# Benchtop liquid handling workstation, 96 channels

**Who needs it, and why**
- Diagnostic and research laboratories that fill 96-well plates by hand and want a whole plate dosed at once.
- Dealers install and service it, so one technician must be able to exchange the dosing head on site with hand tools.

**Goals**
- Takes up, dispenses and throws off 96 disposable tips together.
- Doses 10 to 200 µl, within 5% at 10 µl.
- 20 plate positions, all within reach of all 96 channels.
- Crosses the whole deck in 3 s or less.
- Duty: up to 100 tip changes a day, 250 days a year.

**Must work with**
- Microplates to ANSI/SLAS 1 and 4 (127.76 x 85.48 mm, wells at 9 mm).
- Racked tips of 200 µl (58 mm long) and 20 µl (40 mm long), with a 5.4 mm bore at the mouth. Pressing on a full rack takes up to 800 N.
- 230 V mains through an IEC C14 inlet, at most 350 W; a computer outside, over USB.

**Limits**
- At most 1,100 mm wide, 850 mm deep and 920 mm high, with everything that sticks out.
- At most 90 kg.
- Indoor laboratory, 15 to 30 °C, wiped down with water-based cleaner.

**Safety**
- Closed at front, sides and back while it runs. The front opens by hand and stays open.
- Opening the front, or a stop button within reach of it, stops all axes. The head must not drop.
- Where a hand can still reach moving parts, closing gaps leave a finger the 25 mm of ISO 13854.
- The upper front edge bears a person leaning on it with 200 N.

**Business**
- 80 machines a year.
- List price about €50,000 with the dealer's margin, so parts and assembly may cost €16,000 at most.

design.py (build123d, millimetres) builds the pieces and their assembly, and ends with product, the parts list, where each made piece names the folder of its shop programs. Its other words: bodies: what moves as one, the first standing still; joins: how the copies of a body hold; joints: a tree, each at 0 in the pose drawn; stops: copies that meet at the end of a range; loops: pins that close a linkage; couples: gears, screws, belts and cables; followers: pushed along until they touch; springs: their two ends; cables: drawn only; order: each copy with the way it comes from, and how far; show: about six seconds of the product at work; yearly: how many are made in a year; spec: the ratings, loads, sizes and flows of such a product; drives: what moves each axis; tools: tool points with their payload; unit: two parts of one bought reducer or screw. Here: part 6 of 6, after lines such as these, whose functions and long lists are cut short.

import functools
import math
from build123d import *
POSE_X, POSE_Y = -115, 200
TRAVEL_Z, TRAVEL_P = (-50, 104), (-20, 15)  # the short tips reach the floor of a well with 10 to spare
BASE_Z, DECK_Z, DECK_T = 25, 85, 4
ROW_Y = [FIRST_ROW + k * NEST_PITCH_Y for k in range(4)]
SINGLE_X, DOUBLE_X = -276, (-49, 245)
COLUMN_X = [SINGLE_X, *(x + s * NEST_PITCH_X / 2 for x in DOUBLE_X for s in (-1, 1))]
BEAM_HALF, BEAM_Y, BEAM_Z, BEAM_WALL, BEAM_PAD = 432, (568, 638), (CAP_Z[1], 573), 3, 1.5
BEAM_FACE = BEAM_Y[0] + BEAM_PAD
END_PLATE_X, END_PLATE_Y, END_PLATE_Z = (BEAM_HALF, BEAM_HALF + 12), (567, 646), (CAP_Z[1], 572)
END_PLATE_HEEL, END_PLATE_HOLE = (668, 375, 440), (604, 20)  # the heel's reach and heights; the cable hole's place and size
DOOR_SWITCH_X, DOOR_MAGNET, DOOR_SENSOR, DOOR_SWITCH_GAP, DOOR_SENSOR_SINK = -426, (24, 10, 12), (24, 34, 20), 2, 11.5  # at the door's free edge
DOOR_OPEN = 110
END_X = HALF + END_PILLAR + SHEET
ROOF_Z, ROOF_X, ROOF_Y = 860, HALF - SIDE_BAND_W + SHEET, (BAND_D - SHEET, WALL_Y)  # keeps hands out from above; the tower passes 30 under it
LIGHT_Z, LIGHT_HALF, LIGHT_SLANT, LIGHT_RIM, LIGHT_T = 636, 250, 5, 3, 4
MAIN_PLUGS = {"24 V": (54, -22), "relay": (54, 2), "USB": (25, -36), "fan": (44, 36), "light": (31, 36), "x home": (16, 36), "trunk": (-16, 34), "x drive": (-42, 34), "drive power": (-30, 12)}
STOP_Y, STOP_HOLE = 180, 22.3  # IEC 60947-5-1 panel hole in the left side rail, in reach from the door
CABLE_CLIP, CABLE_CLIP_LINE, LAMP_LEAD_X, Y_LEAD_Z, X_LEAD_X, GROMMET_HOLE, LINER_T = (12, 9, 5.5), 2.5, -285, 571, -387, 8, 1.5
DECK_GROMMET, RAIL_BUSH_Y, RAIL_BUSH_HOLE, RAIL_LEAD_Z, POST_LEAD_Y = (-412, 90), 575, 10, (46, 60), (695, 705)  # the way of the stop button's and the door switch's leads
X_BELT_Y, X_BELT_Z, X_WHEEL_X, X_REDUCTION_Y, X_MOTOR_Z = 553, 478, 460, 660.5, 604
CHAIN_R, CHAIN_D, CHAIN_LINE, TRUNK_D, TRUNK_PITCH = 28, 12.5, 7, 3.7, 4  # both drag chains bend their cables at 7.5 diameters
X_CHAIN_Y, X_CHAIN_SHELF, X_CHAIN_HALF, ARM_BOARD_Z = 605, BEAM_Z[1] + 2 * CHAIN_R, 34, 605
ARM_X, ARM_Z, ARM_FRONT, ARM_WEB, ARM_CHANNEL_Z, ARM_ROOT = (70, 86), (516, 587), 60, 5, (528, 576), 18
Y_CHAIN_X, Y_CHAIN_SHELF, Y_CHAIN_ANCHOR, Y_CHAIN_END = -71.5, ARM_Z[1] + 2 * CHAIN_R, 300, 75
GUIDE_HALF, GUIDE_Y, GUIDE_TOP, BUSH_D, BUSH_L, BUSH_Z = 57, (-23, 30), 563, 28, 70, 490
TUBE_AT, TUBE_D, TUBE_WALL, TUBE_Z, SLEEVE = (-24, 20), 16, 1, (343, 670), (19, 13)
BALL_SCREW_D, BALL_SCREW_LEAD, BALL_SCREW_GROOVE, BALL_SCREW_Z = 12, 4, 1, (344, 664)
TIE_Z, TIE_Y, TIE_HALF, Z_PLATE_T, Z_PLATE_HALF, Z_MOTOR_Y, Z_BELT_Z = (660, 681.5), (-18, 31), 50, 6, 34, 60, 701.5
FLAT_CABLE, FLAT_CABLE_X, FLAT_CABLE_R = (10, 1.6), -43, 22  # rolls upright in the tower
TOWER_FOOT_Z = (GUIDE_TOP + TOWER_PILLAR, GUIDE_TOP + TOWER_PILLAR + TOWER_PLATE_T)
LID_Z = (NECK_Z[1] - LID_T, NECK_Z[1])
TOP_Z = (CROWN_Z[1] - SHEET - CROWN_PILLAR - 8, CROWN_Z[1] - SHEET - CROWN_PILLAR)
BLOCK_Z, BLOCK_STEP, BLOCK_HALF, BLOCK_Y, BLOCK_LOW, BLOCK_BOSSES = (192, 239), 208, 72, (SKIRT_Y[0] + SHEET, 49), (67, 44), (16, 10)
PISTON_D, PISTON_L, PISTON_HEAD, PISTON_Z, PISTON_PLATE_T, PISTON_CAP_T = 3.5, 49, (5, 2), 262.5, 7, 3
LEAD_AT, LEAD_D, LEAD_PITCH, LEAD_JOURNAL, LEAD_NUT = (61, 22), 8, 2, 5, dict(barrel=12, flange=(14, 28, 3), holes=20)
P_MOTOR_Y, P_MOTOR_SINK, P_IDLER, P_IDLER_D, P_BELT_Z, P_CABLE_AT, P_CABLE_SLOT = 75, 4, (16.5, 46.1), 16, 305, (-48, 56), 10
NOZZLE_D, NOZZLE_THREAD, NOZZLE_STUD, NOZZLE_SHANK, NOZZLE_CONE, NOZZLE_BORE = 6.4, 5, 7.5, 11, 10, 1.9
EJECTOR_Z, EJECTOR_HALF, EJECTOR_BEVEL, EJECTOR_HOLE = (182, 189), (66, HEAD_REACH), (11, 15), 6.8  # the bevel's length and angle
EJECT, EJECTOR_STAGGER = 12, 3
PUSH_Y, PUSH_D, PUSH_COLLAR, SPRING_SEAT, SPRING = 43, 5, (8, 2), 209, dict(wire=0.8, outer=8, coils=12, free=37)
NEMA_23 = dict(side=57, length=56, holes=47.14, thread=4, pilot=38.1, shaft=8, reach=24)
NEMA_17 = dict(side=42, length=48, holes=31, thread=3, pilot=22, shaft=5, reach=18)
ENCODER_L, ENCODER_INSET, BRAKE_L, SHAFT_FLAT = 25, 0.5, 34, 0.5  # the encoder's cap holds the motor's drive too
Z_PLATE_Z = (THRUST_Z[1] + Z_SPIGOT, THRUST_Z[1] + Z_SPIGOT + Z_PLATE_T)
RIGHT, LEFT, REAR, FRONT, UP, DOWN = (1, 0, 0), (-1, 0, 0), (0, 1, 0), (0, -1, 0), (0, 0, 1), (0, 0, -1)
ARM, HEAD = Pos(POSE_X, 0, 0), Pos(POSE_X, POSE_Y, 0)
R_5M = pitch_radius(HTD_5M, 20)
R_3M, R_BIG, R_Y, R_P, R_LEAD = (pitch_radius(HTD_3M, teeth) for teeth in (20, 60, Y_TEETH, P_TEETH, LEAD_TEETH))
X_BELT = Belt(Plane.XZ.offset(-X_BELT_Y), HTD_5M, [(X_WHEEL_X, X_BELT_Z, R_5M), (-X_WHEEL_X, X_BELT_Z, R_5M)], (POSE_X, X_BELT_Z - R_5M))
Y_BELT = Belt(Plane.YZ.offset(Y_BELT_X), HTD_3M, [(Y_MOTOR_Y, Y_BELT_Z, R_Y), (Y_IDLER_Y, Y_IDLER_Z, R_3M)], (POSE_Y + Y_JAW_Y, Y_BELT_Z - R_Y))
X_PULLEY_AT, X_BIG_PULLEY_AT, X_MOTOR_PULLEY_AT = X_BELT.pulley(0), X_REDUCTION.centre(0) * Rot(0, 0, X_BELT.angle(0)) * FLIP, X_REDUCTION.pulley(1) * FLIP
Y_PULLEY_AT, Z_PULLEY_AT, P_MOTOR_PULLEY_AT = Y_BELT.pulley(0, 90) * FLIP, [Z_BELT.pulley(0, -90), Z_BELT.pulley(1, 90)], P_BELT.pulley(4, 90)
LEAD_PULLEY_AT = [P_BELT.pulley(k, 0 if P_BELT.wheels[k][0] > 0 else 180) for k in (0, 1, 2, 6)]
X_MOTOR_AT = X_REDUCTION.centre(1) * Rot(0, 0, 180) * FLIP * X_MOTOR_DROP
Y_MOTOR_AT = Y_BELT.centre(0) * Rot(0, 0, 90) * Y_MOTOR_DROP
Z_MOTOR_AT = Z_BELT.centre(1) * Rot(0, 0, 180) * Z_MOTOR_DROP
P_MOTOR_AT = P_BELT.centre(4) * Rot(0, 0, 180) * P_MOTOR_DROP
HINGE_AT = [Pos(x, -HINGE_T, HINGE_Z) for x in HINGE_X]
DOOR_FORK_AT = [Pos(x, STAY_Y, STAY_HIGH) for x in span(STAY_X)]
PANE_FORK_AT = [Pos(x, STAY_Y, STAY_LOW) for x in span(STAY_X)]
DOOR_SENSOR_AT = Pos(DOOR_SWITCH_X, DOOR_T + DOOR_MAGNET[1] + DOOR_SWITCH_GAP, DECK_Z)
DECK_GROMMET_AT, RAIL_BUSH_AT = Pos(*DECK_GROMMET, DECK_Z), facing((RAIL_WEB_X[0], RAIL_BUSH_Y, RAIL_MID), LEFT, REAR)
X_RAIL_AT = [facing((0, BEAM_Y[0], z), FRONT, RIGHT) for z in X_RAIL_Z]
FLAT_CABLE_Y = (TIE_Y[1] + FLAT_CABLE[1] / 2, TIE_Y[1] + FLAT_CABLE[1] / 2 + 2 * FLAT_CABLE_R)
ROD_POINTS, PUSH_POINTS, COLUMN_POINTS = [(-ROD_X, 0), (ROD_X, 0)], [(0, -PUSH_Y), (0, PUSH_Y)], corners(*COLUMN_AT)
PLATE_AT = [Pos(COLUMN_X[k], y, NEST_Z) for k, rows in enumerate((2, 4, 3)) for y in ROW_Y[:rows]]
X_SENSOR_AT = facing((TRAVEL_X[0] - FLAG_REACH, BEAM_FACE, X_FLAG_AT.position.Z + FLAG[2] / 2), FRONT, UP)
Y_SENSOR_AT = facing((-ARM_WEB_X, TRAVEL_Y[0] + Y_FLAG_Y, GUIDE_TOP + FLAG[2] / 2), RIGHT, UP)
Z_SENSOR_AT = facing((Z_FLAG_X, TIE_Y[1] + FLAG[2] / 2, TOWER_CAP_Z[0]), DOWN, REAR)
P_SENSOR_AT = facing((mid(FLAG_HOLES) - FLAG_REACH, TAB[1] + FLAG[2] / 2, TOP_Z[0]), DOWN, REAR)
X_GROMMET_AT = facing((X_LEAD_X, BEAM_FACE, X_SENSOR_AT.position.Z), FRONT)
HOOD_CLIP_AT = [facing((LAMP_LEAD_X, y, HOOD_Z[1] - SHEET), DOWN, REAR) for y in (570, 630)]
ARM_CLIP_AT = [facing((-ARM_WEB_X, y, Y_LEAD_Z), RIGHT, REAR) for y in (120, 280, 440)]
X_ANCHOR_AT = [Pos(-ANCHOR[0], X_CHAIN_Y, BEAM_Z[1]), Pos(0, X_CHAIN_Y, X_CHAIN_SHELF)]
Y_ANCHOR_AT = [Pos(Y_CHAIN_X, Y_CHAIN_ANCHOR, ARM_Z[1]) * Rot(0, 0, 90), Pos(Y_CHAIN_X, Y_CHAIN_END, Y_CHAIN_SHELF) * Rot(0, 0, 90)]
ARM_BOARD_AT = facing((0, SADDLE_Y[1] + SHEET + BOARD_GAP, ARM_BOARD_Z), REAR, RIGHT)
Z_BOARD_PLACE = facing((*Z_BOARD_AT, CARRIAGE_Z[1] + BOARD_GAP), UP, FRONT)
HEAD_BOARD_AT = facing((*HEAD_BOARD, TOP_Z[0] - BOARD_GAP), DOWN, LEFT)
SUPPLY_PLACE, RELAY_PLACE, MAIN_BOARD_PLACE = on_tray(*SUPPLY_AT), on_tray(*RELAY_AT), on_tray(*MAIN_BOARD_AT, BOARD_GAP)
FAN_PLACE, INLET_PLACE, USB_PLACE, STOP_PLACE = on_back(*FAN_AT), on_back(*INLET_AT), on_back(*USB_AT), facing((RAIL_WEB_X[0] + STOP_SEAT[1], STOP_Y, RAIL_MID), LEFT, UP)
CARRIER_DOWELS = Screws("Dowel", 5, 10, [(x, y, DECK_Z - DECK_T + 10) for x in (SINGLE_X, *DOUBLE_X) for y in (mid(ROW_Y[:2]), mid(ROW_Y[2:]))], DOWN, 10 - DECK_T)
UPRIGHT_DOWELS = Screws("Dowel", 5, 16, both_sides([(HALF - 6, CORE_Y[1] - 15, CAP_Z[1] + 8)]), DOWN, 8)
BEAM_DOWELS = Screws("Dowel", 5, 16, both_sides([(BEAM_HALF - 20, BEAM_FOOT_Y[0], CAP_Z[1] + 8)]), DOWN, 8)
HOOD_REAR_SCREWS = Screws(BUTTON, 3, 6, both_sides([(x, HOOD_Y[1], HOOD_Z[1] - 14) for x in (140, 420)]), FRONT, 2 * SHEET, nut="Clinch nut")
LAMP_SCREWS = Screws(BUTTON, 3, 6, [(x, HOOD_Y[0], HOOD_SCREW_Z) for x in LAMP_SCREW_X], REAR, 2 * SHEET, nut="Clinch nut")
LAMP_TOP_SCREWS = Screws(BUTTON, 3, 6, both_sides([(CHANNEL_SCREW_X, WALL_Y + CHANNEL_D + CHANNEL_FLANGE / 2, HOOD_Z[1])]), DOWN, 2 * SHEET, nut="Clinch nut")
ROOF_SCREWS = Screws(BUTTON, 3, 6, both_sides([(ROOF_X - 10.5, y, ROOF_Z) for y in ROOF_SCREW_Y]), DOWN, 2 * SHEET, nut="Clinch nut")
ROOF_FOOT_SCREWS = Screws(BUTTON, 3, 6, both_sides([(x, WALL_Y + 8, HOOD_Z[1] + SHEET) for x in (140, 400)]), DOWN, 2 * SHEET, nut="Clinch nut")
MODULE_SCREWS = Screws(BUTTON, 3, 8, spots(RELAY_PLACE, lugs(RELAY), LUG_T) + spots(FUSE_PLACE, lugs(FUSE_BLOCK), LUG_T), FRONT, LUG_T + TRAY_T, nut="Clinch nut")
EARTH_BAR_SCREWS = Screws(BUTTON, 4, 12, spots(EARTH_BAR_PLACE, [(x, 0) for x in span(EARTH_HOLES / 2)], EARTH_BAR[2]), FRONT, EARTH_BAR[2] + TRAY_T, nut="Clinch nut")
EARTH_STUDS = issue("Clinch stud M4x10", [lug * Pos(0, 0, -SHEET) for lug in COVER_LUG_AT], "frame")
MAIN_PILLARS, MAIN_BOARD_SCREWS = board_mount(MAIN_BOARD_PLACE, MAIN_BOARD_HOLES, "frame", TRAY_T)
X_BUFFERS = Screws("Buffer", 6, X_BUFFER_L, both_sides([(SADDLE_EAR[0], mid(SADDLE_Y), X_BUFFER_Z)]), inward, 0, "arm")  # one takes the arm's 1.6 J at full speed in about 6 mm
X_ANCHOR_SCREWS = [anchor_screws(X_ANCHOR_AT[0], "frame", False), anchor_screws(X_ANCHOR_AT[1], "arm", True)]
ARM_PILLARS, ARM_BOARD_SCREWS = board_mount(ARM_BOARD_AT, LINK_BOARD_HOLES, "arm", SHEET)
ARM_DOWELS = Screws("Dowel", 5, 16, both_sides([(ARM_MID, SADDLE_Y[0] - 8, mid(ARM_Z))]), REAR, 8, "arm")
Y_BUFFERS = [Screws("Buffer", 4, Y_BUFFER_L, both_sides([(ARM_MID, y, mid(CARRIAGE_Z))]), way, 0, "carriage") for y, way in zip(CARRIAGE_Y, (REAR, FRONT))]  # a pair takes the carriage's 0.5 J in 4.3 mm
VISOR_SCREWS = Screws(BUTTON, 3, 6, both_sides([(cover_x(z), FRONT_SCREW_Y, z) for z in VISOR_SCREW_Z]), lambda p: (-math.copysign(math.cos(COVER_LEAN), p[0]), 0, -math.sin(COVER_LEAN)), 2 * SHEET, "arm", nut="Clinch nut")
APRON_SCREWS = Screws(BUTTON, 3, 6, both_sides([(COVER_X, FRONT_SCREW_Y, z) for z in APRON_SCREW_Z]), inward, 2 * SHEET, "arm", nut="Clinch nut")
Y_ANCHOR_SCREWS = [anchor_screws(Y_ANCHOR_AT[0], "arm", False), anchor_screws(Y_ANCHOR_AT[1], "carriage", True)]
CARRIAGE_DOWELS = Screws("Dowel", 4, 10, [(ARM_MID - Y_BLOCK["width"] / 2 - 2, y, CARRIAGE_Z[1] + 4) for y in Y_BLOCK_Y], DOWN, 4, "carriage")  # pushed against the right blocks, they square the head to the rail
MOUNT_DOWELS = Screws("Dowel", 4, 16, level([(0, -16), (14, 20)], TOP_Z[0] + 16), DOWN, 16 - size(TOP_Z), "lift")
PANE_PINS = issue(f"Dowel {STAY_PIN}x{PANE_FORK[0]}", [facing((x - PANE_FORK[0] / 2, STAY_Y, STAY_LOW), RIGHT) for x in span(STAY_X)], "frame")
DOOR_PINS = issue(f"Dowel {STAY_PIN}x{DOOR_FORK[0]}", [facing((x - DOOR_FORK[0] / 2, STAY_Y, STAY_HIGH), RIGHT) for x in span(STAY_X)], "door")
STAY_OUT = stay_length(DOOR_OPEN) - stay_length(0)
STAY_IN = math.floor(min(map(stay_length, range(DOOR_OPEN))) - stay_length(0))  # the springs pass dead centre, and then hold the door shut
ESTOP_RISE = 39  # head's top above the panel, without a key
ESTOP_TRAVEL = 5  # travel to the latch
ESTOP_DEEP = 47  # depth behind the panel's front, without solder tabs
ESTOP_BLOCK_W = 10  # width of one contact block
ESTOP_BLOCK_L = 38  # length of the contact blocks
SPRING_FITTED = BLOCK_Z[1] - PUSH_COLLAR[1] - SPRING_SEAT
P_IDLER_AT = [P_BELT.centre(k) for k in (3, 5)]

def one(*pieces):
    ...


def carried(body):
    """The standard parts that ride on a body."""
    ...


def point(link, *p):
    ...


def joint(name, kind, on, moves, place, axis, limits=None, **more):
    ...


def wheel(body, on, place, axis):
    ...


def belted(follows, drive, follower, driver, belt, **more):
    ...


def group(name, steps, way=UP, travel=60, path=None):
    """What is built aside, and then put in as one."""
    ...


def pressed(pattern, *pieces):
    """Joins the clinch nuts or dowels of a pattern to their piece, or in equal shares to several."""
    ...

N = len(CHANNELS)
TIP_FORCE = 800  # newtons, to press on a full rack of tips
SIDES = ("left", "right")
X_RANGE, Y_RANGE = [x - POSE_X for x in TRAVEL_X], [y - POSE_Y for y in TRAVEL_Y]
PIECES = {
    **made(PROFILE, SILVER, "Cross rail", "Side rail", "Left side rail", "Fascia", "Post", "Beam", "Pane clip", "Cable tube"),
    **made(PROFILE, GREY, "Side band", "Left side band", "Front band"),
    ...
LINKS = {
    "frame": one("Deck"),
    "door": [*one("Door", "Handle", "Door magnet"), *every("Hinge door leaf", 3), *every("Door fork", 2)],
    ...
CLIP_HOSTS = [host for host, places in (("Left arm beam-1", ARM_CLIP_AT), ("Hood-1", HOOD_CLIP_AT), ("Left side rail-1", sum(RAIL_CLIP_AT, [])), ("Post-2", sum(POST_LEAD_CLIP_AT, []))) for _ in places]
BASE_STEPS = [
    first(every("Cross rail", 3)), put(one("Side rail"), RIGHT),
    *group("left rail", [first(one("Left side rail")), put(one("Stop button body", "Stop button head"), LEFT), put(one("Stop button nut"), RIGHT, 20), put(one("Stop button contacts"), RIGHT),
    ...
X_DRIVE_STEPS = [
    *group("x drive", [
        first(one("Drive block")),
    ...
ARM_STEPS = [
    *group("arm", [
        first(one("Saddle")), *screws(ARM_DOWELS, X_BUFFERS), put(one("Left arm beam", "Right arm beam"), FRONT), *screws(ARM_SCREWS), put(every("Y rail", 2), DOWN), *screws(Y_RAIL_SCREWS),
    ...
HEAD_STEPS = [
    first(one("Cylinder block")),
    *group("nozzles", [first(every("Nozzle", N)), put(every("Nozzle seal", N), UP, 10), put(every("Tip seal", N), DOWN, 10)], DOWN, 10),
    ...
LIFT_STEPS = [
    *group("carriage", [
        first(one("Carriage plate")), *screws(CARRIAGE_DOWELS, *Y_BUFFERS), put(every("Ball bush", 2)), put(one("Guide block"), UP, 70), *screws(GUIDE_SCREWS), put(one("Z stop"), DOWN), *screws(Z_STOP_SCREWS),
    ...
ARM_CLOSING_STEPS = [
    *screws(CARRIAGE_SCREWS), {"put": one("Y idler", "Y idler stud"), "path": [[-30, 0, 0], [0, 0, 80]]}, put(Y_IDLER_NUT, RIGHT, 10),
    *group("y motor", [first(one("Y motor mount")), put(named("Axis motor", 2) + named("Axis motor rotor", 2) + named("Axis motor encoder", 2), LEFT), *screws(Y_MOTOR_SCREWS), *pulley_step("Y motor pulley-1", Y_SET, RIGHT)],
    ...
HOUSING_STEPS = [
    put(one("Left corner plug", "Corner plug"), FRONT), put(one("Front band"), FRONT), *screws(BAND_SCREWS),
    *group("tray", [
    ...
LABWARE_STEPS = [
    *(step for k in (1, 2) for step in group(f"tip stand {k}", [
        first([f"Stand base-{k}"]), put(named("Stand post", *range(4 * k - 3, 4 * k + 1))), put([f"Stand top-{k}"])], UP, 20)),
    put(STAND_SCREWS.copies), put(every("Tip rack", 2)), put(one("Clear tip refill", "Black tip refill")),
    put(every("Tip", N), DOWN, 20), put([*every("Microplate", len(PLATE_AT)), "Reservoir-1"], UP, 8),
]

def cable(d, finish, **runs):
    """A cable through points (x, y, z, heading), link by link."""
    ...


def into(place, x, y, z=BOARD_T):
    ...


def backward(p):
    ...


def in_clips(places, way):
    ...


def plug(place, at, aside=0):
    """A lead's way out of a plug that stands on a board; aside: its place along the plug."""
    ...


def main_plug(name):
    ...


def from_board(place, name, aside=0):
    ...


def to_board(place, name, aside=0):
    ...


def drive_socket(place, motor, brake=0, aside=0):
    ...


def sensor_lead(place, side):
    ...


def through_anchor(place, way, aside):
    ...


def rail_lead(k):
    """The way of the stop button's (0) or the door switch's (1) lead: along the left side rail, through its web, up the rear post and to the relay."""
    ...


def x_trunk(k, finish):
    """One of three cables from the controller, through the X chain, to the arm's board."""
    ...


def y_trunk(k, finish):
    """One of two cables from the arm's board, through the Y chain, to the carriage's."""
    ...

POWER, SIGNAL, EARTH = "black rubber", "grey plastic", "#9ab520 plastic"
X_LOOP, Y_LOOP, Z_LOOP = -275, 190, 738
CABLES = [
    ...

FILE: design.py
    cable(3, POWER, frame=[main_plug("light"), (-40, 680, 520, UP), (-70, 668, 636, LEFT), (-255, 668, 640, LEFT), *in_clips(HOOD_CLIP_AT, FRONT), (LAMP_LEAD_X, 550, 651, FRONT), (-268, 526, 636, RIGHT), (-LIGHT_HALF, 528, LIGHT_Z, RIGHT)]),
    cable(3, SIGNAL, frame=[(*point(STOP_PLACE, -ESTOP_BLOCK_W / 2, ESTOP_BLOCK_L / 2 - 5, 8 - ESTOP_DEEP), REAR), *rail_lead(0)]),
    cable(3, SIGNAL, frame=[(*point(DOOR_SENSOR_AT, 6, DOOR_SENSOR[1], 14), REAR), into(DECK_GROMMET_AT, 0, 0, 1.5), into(DECK_GROMMET_AT, 0, 0, -DECK_T),
                            (DECK_GROMMET[0], DECK_GROMMET[1] + 10, 71, REAR), (DECK_GROMMET[0], STOP_Y + 25, 71, REAR), *rail_lead(1)]),
    cable(2.5, SIGNAL, frame=[sensor_lead(X_SENSOR_AT, 1), (X_LEAD_X + 6, BEAM_FACE - 8, X_SENSOR_AT.position.Z + 3, LEFT), into(X_GROMMET_AT, 0, 0, 1.5), into(X_GROMMET_AT, 0, 0, -BEAM_WALL - 3),
                              *((x, END_PLATE_HOLE[0], X_BELT_Z, LEFT) for x in (-410, -END_PLATE_X[1])), (-456, 625, X_BELT_Z, REAR), (-440, 662, 510, UP), (-395, 666, 560, RIGHT), (-185, 676, 574, RIGHT), (-50, 678, 565, RIGHT), (-21, 672, 520, DOWN), backward(main_plug("x home"))]),
    cable(5, POWER, frame=[drive_socket(X_MOTOR_AT, NEMA_23), (404, 598, 604, REAR), (402, 660, 602, REAR), (360, 696, 570, LEFT), (80, 700, 515, LEFT), *(backward(p) for p in plug(MAIN_BOARD_PLACE, MAIN_PLUGS["x drive"])[::-1])]),
    cable(CHAIN_D, "black plastic", frame=[through_anchor(X_ANCHOR_AT[0], -1, 0)[1], (X_LOOP, X_CHAIN_Y, BEAM_Z[1] + CHAIN_LINE, LEFT)],
          arm=[(X_LOOP - POSE_X, X_CHAIN_Y, X_CHAIN_SHELF + CHAIN_LINE, RIGHT), through_anchor(X_ANCHOR_AT[1], 1, 0)[0]]),
    cable(CHAIN_D, "black plastic", arm=[through_anchor(Y_ANCHOR_AT[0], -1, 0)[1], (Y_CHAIN_X, Y_LOOP, ARM_Z[1] + CHAIN_LINE, FRONT)],
          carriage=[(Y_CHAIN_X, Y_LOOP - POSE_Y, Y_CHAIN_SHELF + CHAIN_LINE, REAR), through_anchor(Y_ANCHOR_AT[1], 1, 0)[0]]),
    x_trunk(-1, POWER), x_trunk(0, POWER), x_trunk(1, SIGNAL), y_trunk(-1, POWER), y_trunk(1, SIGNAL),
    cable(5, POWER, arm=[*from_board(ARM_BOARD_AT, "drive"), (-6, 584, 603, LEFT), (-42, 552, 581, FRONT), (-42, 524, 581, FRONT), (-27, 497, 598, (3, -1, 0)), backward(drive_socket(Y_MOTOR_AT, NEMA_23))]),
    cable(2.5, SIGNAL, arm=[*from_board(ARM_BOARD_AT, "home"), (-40, 578, 592, (-2, 0, -1)), (-61, 552, 578, FRONT), (-61, 516, 578, FRONT), (-74, 484, Y_LEAD_Z, (-1, -4, 0)), *in_clips(ARM_CLIP_AT, FRONT), backward(sensor_lead(Y_SENSOR_AT, -1))]),
    cable(FLAT_CABLE[1], POWER, carriage=[*from_board(Z_BOARD_PLACE, "drive"), *((FLAT_CABLE_X, FLAT_CABLE_Y[1], z, UP) for z in (*TOWER_FOOT_Z, Z_LOOP))],
          lift=[*((FLAT_CABLE_X, FLAT_CABLE_Y[0], z, DOWN) for z in (Z_LOOP, *TIE_Z[::-1])), (FLAT_CABLE_X, 36, 600, DOWN), backward(drive_socket(Z_MOTOR_AT, NEMA_23, BRAKE_L, 16))]),
    cable(2.5, SIGNAL, carriage=[from_board(Z_BOARD_PLACE, "home")[0], (-40, 117.5, 517, UP), (-30, 119, 526, RIGHT), (-21, 119, 514, (1, 0, -2)), (0, 114, 505, RIGHT), (42, 92, 510, (1, -2, 1)),
                                 (45, 70, 560, UP), (47, 68, 620, UP), (51, 60, 780, UP), (52.5, 40, 810, (0, -1, 1)), backward(sensor_lead(Z_SENSOR_AT, 1))]),
    cable(5, POWER, lift=[drive_socket(Z_MOTOR_AT, NEMA_23, BRAKE_L), (-44, 58, 592, UP), (-37, 54, 640, UP), (-37, 54, Z_PLATE_Z[1] + 2, UP), (*TUBE_AT, Z_PLATE_Z[1] + 2, DOWN), (*TUBE_AT, LID_Z[0], DOWN), (-35, 38, 320, (-2, 3, 0)),
                          (*P_CABLE_AT, 302, DOWN), (*P_CABLE_AT, TOP_Z[0], DOWN), (*P_CABLE_AT, 264, DOWN), *to_board(HEAD_BOARD_AT, "in")]),
    cable(4, POWER, lift=[*from_board(HEAD_BOARD_AT, "drive"), backward(drive_socket(P_MOTOR_AT, NEMA_17))]),
    cable(2.5, SIGNAL, lift=[sensor_lead(P_SENSOR_AT, 1), (-26, 56, 279, DOWN), (-26, 60, 264, DOWN), *to_board(HEAD_BOARD_AT, "home")]),
]

product = {
    "name": "Liquid handling workstation with a 96-channel head",
    "yearly": 80,
    "pieces": PIECES,
    "bodies": {body: copies + carried(body) for body, copies in LINKS.items()},
    "joins": [
        *pressed(CARRIER_DOWELS, "Deck-1"), *pressed(UPRIGHT_DOWELS, "Left post cap-1", "Right post cap-1"), *pressed(BEAM_DOWELS, "Left post cap-1", "Right post cap-1"),
        *pressed(ARM_DOWELS, "Saddle-1"), *pressed(CARRIAGE_DOWELS, "Carriage plate-1"), *pressed(MOUNT_DOWELS, "Head top plate-1"),
        *pressed(ROOF_FOOT_SCREWS, "Hood-1"), *pressed(ROOF_SCREWS, "Roof side-1", "Roof side-2"),
        *pressed(HOOD_REAR_SCREWS, "Back panel-1"), *pressed(LAMP_SCREWS, "Light channel-1"), *pressed(LAMP_TOP_SCREWS, "Light channel-1"), *pressed(MODULE_SCREWS, "Tray-1"), *pressed(EARTH_BAR_SCREWS, "Tray-1"), *pressed(MAIN_PILLARS, "Tray-1"),
        *pressed(X_ANCHOR_SCREWS[1], "X chain bracket-1"), *pressed(ARM_PILLARS, "X chain bracket-1"), *pressed(Y_ANCHOR_SCREWS[1], "Y chain bracket-1"), *pressed(VISOR_SCREWS, "Arm visor-1"), *pressed(APRON_SCREWS, "Arm apron-1"),
        *([pins[k], f"{fork}-{k + 1}", "press"] for pins, fork in ((PANE_PINS, "Pane fork"), (DOOR_PINS, "Door fork")) for k in (0, 1)),
        *([stud, cover, "press"] for stud, cover in zip(EARTH_STUDS, one("Back panel", "Hood", "Left end cover", "Right end cover"))),
        *([f"Tip-{k}", f"Tip seal-{k}", "press"] for k in range(1, N + 1)),
        *([f"Stand post-{k + 1}", f"{plate}-{k // 4 + 1}", "glue"] for k in range(8) for plate in ("Stand base", "Stand top")),
        *([f"Jackshaft bearing inner-{k}", "Jackshaft-1", "glue"] for k in (1, 2)), ["Tail bearing inner-1", "Ball screw-1", "glue"],
        *([f"Lower lead bearing inner-{k}", f"Lead screw-{k}", "glue"] for k in range(1, 5)), *([f"Upper lead bearing outer-{k}", "Head top plate-1", "glue"] for k in range(1, 5)),
        ["Door magnet-1", "Door-1", "glue"], ["Notch grommet-1", "Saddle-1", "glue"], ["Beam grommet-1", "Beam-1", "press"], ["Deck grommet-1", "Deck-1", "press"], ["Rail bush-1", "Left side rail-1", "press"],
        *([f"Cable clip-{k}", host, "glue"] for k, host in enumerate(CLIP_HOSTS, 1)),
        *([f"{sleeve}-{k}", f"Z rod-{k}", "press"] for sleeve in ("Stop sleeve", "Stop ring") for k in (1, 2)),
        ["Cable bush-1", "Z motor plate-1", "press"], ["Diffuser-1", "Hood-1", "glue"], ["LED strip-1", "Light channel-1", "glue"],
        ["Reservoir-1", "Single carrier-1", "rests"],
        *([f"Tip rack-{k}", f"Stand top-{k}", "rests"] for k in (1, 2)), ["Clear tip refill-1", "Tip rack-1", "rests"], ["Black tip refill-1", "Tip rack-2", "rests"],
        *([f"Microplate-{k + 1}", "Single carrier-1" if place.position.X == SINGLE_X else "Double carrier-1", "rests"] for k, place in enumerate(PLATE_AT)),
    ],

    "joints": [
        joint("x", "slide", "frame", "arm", ARM * X_RAIL_AT[0], RIGHT, X_RANGE),
        joint("y", "slide", "arm", "carriage", HEAD * Pos(0, 0, ARM_Z[0]), REAR, Y_RANGE),
        joint("z", "slide", "carriage", "lift", HEAD * Pos(0, 0, BUSH_Z), UP, TRAVEL_Z),
        joint("p", "slide", "lift", "pistons", HEAD * Pos(0, 0, PISTON_Z), UP, TRAVEL_P),
        joint("eject", "slide", "lift", "ejector", HEAD * Pos(0, 0, EJECTOR_Z[1]), UP, (-EJECT, 0)),
        wheel("jackshaft", "frame", X_PULLEY_AT, FRONT), wheel("x rotor", "frame", X_MOTOR_PULLEY_AT, FRONT), wheel("x idler", "frame", X_BELT.centre(1), FRONT),
        wheel("y rotor", "arm", ARM * Y_PULLEY_AT, RIGHT), wheel("y idler", "arm", ARM * Y_BELT.centre(1), RIGHT),
        wheel("ball screw", "lift", HEAD * Z_PULLEY_AT[0], UP), wheel("z rotor", "lift", HEAD * Z_PULLEY_AT[1], UP),
        *(wheel(f"lead screw {k + 1}", "lift", HEAD * place, UP) for k, place in enumerate(LEAD_PULLEY_AT)), wheel("p rotor", "lift", HEAD * P_MOTOR_PULLEY_AT, UP),
        *(wheel(f"head idler {k + 1}", "lift", HEAD * place, UP) for k, place in enumerate(P_IDLER_AT)),
        joint("door", "hinge", "frame", "door", HINGE_AT[1], LEFT, (0, DOOR_OPEN), holds_by=["Gas spring rod-1", "Gas spring tube-1"]),  # the thrust of both gas springs holds it open, not their friction
        joint("stop button", "slide", "frame", "stop button", STOP_PLACE * Pos(0, 0, ESTOP_RISE), RIGHT, (0, ESTOP_TRAVEL)),
        *(joint(f"{side} spring swing", "hinge", "frame", f"{side} spring tube", place, RIGHT) for side, place in zip(SIDES, PANE_FORK_AT)),
        *(joint(f"{side} spring stroke", "slide", f"{side} spring tube", f"{side} spring rod", place, UP, (STAY_IN, STAY_OUT)) for side, place in zip(SIDES, DOOR_FORK_AT)),
    ],
    "loops": [{"between": [f"{side} spring rod", "door"], "at": point(place, 0, 0, 0), "axis": list(RIGHT)} for side, place in zip(SIDES, DOOR_FORK_AT)],
    "stops": [
        {"joint": "x", "at": X_RANGE[0], "between": ["X stop-1", X_BUFFERS.copies[0]]}, {"joint": "x", "at": X_RANGE[1], "between": ["X stop-2", X_BUFFERS.copies[1]]},
        {"joint": "y", "at": Y_RANGE[0], "between": ["End truss-1", Y_BUFFERS[0].copies[0]]}, {"joint": "y", "at": Y_RANGE[1], "between": ["Y stop-1", Y_BUFFERS[1].copies[0]]},
        {"joint": "z", "at": TRAVEL_Z[0], "between": ["Stop ring-1", "Tower foot-1"]}, {"joint": "z", "at": TRAVEL_Z[1], "between": ["Stop sleeve-1", "Z stop-1"]},
        {"joint": "door", "at": 0, "between": ["Door-1", "Side pane-1"]}, {"joint": "door", "at": DOOR_OPEN, "between": ["Gas spring rod-1", "Gas spring tube-1"]},
        {"joint": "eject", "at": 0, "between": ["Push rod-1", "Seal plate-1"]},
    ],
    "couples": [
        belted("jackshaft", "x", "X pulley-1", "X belt jaw-1", "X belt-1", ratio=math.degrees(1 / R_5M)),
        belted("x idler", "jackshaft", "X idler-1", "X pulley-1", "X belt-1"),
        belted("x rotor", "jackshaft", "Small pulley-1", "Reduction pulley-1", "Reduction belt-1"),
        belted("y rotor", "y", "Y motor pulley-1", "Y belt jaw-1", "Y belt-1", ratio=math.degrees(1 / R_Y)),
        belted("y idler", "y rotor", "Y idler-1", "Y motor pulley-1", "Y belt-1"),
        {"follows": "ball screw", "drive": "z", "ratio": 360 / BALL_SCREW_LEAD, "between": one("Ball screw", "Ball nut"), "unit": True},
        belted("z rotor", "ball screw", "Small pulley-2", "Small pulley-3", "Z belt-1"),
        {"follows": "lead screw 1", "drive": "p", "ratio": -360 / LEAD_PITCH, "between": one("Lead screw", "Lead nut"), "unit": True},
        *(belted(f"lead screw {k}", "lead screw 1", f"Lead pulley-{k}", "Lead pulley-1", "Piston belt-1") for k in (2, 3, 4)),
        belted("p rotor", "lead screw 1", "Piston motor pulley-1", "Lead pulley-1", "Piston belt-1"),
        *(belted(f"head idler {k}", "p rotor", f"Head idler-{k}", "Piston motor pulley-1", "Piston belt-1", crossed=True) for k in (1, 2)),
    ],
    "followers": [{"joint": "eject", "between": ["Push rod-1", "Piston plate-1"], "toward": 1}],
    "springs": [{"copy": f"Ejector spring-{k + 1}", "from": ["lift", point(HEAD, *p, SPRING_SEAT)], "to": ["ejector", point(HEAD, *p, SPRING_SEAT + SPRING_FITTED)]} for k, p in enumerate(PUSH_POINTS)],
    "drives": [  # rated: half the holding torque; peak: all of it; both less the losses of belts and screws
        # These forces hold up to 300 rpm, at which tips are pressed on and stripped; at top speed a drive only moves its load and the drag of the seals.
        {"joint": "x", "by": one("Axis motor", "Axis motor rotor"), "rated": 100, "peak": 200, "speed": 400},
        {"joint": "y", "by": ["Axis motor-2", "Axis motor rotor-2"], "rated": 72, "peak": 144, "speed": 300},
        {"joint": "z", "by": one("Z motor", "Z motor rotor"), "rated": 800, "peak": 1600, "speed": 100, "brake": True},
        {"joint": "p", "by": one("Piston motor", "Piston motor rotor"), "rated": 550, "peak": 1100, "speed": 20},
    ],
    "tools": [{"on": "Cylinder block-1", "at": point(HEAD, 0, 0, BLOCK_Z[0] - NOZZLE_SHANK - NOZZLE_CONE), "payload_kg": 0.2}],
    # 230 V, 4 A fuse: inlet to the power supply by a brown and a blue core. Earth goes from the inlet to the bar on the tray, and from there
    # by leads of their own to the supply, the frame, the back panel, the hood and both end covers; the moving links carry 24 V at most.
    # 24 V, 14.6 A from the supply. Logic branch, 2 A fuse: controller board (5 V and 3.3 V for its processor), and from it the fan, the light bar,
    # the four home sensors and the logic of the four drives. The host comes in by USB, and the controller commands the drives on a CAN bus.
    # Each motor carries its own drive and encoder, so that no phase and no encoder line leaves it; a home sensor goes to the input of its axis's drive.
    # 24 V drive branches, X with Y and Z with P: each through a 5 A fuse and a 6 A contact of the safety relay to the controller board, and on in cores of
    # 0.5 mm2 and Micro-Fit plugs of 5 A. The drives of X, Y and Z draw 2.5 A at most, that of P 1.5 A.
    # The stop button and the door sensor open the relay, which cuts both drive branches and so lets the Z brake (an output of the Z drive) fall.
    # Each of the two has a cable of four cores, out and back for both of the relay's channels.
    # The drives' logic stays on and counts on, so that a run goes on without homing once the operator starts it again.
    # X drive and X home sensor: own cables to the controller. Two black power cables and the grey one for logic and bus roll over the X beam to the
    # arm's junction board (Y); one black and the grey roll over the left arm beam to the carriage's (Z). A flat cable rolls in the tower to the Z drive,
    # and from its second socket a round one runs down the cable tube to the head's board (P), whose drive ends the bus. All that roll are drag-chain cable.
    # The head's lead has a small keyed plug at the Z drive (8 ways at 2 mm, 3 A, 10 x 5), which passes neck lid, tube and bush. Its Micro-Fit plug passes
    # no hole: with the rear skirt off it is unplugged and lifted out of the top plate's open slot, and the head comes off by its four screws.
    "cables": CABLES,
    "order": [*BASE_STEPS, *X_DRIVE_STEPS, *ARM_STEPS, *group("z unit", HEAD_STEPS + LIFT_STEPS, FRONT, POSE_Y + 150), *ARM_CLOSING_STEPS, *LABWARE_STEPS, *HOUSING_STEPS],
    "show": [
        {"move": {"z": 100, "p": TRAVEL_P[0] + EJECT}, "seconds": 1},
        {"move": {"x": COLUMN_X[0] - POSE_X, "y": ROW_Y[2] - POSE_Y}, "seconds": 0.8}, {"move": {"z": -15}, "seconds": 1.2}, {"move": {"p": TRAVEL_P[1] - 2}, "seconds": 2}, {"move": {"z": 60}, "seconds": 0.8},
        {"move": {"x": COLUMN_X[2] - POSE_X, "y": ROW_Y[0] - POSE_Y}, "seconds": 0.9}, {"move": {"z": -18}, "seconds": 0.8}, {"move": {"p": TRAVEL_P[0] + EJECT}, "seconds": 2},
    ],
    "spec": {"grams": 84000, "volts": 230, "watts": 350, "size": [2 * END_X, None, ROOF_Z],
             "loads": [{"on": "Stand top-1", "newtons": TIP_FORCE}, {"on": "Tip rack-1", "newtons": TIP_FORCE}, {"on": "Cylinder block-1", "newtons": TIP_FORCE, "way": list(UP)}, {"on": "Front band-1", "newtons": 200}]},
}
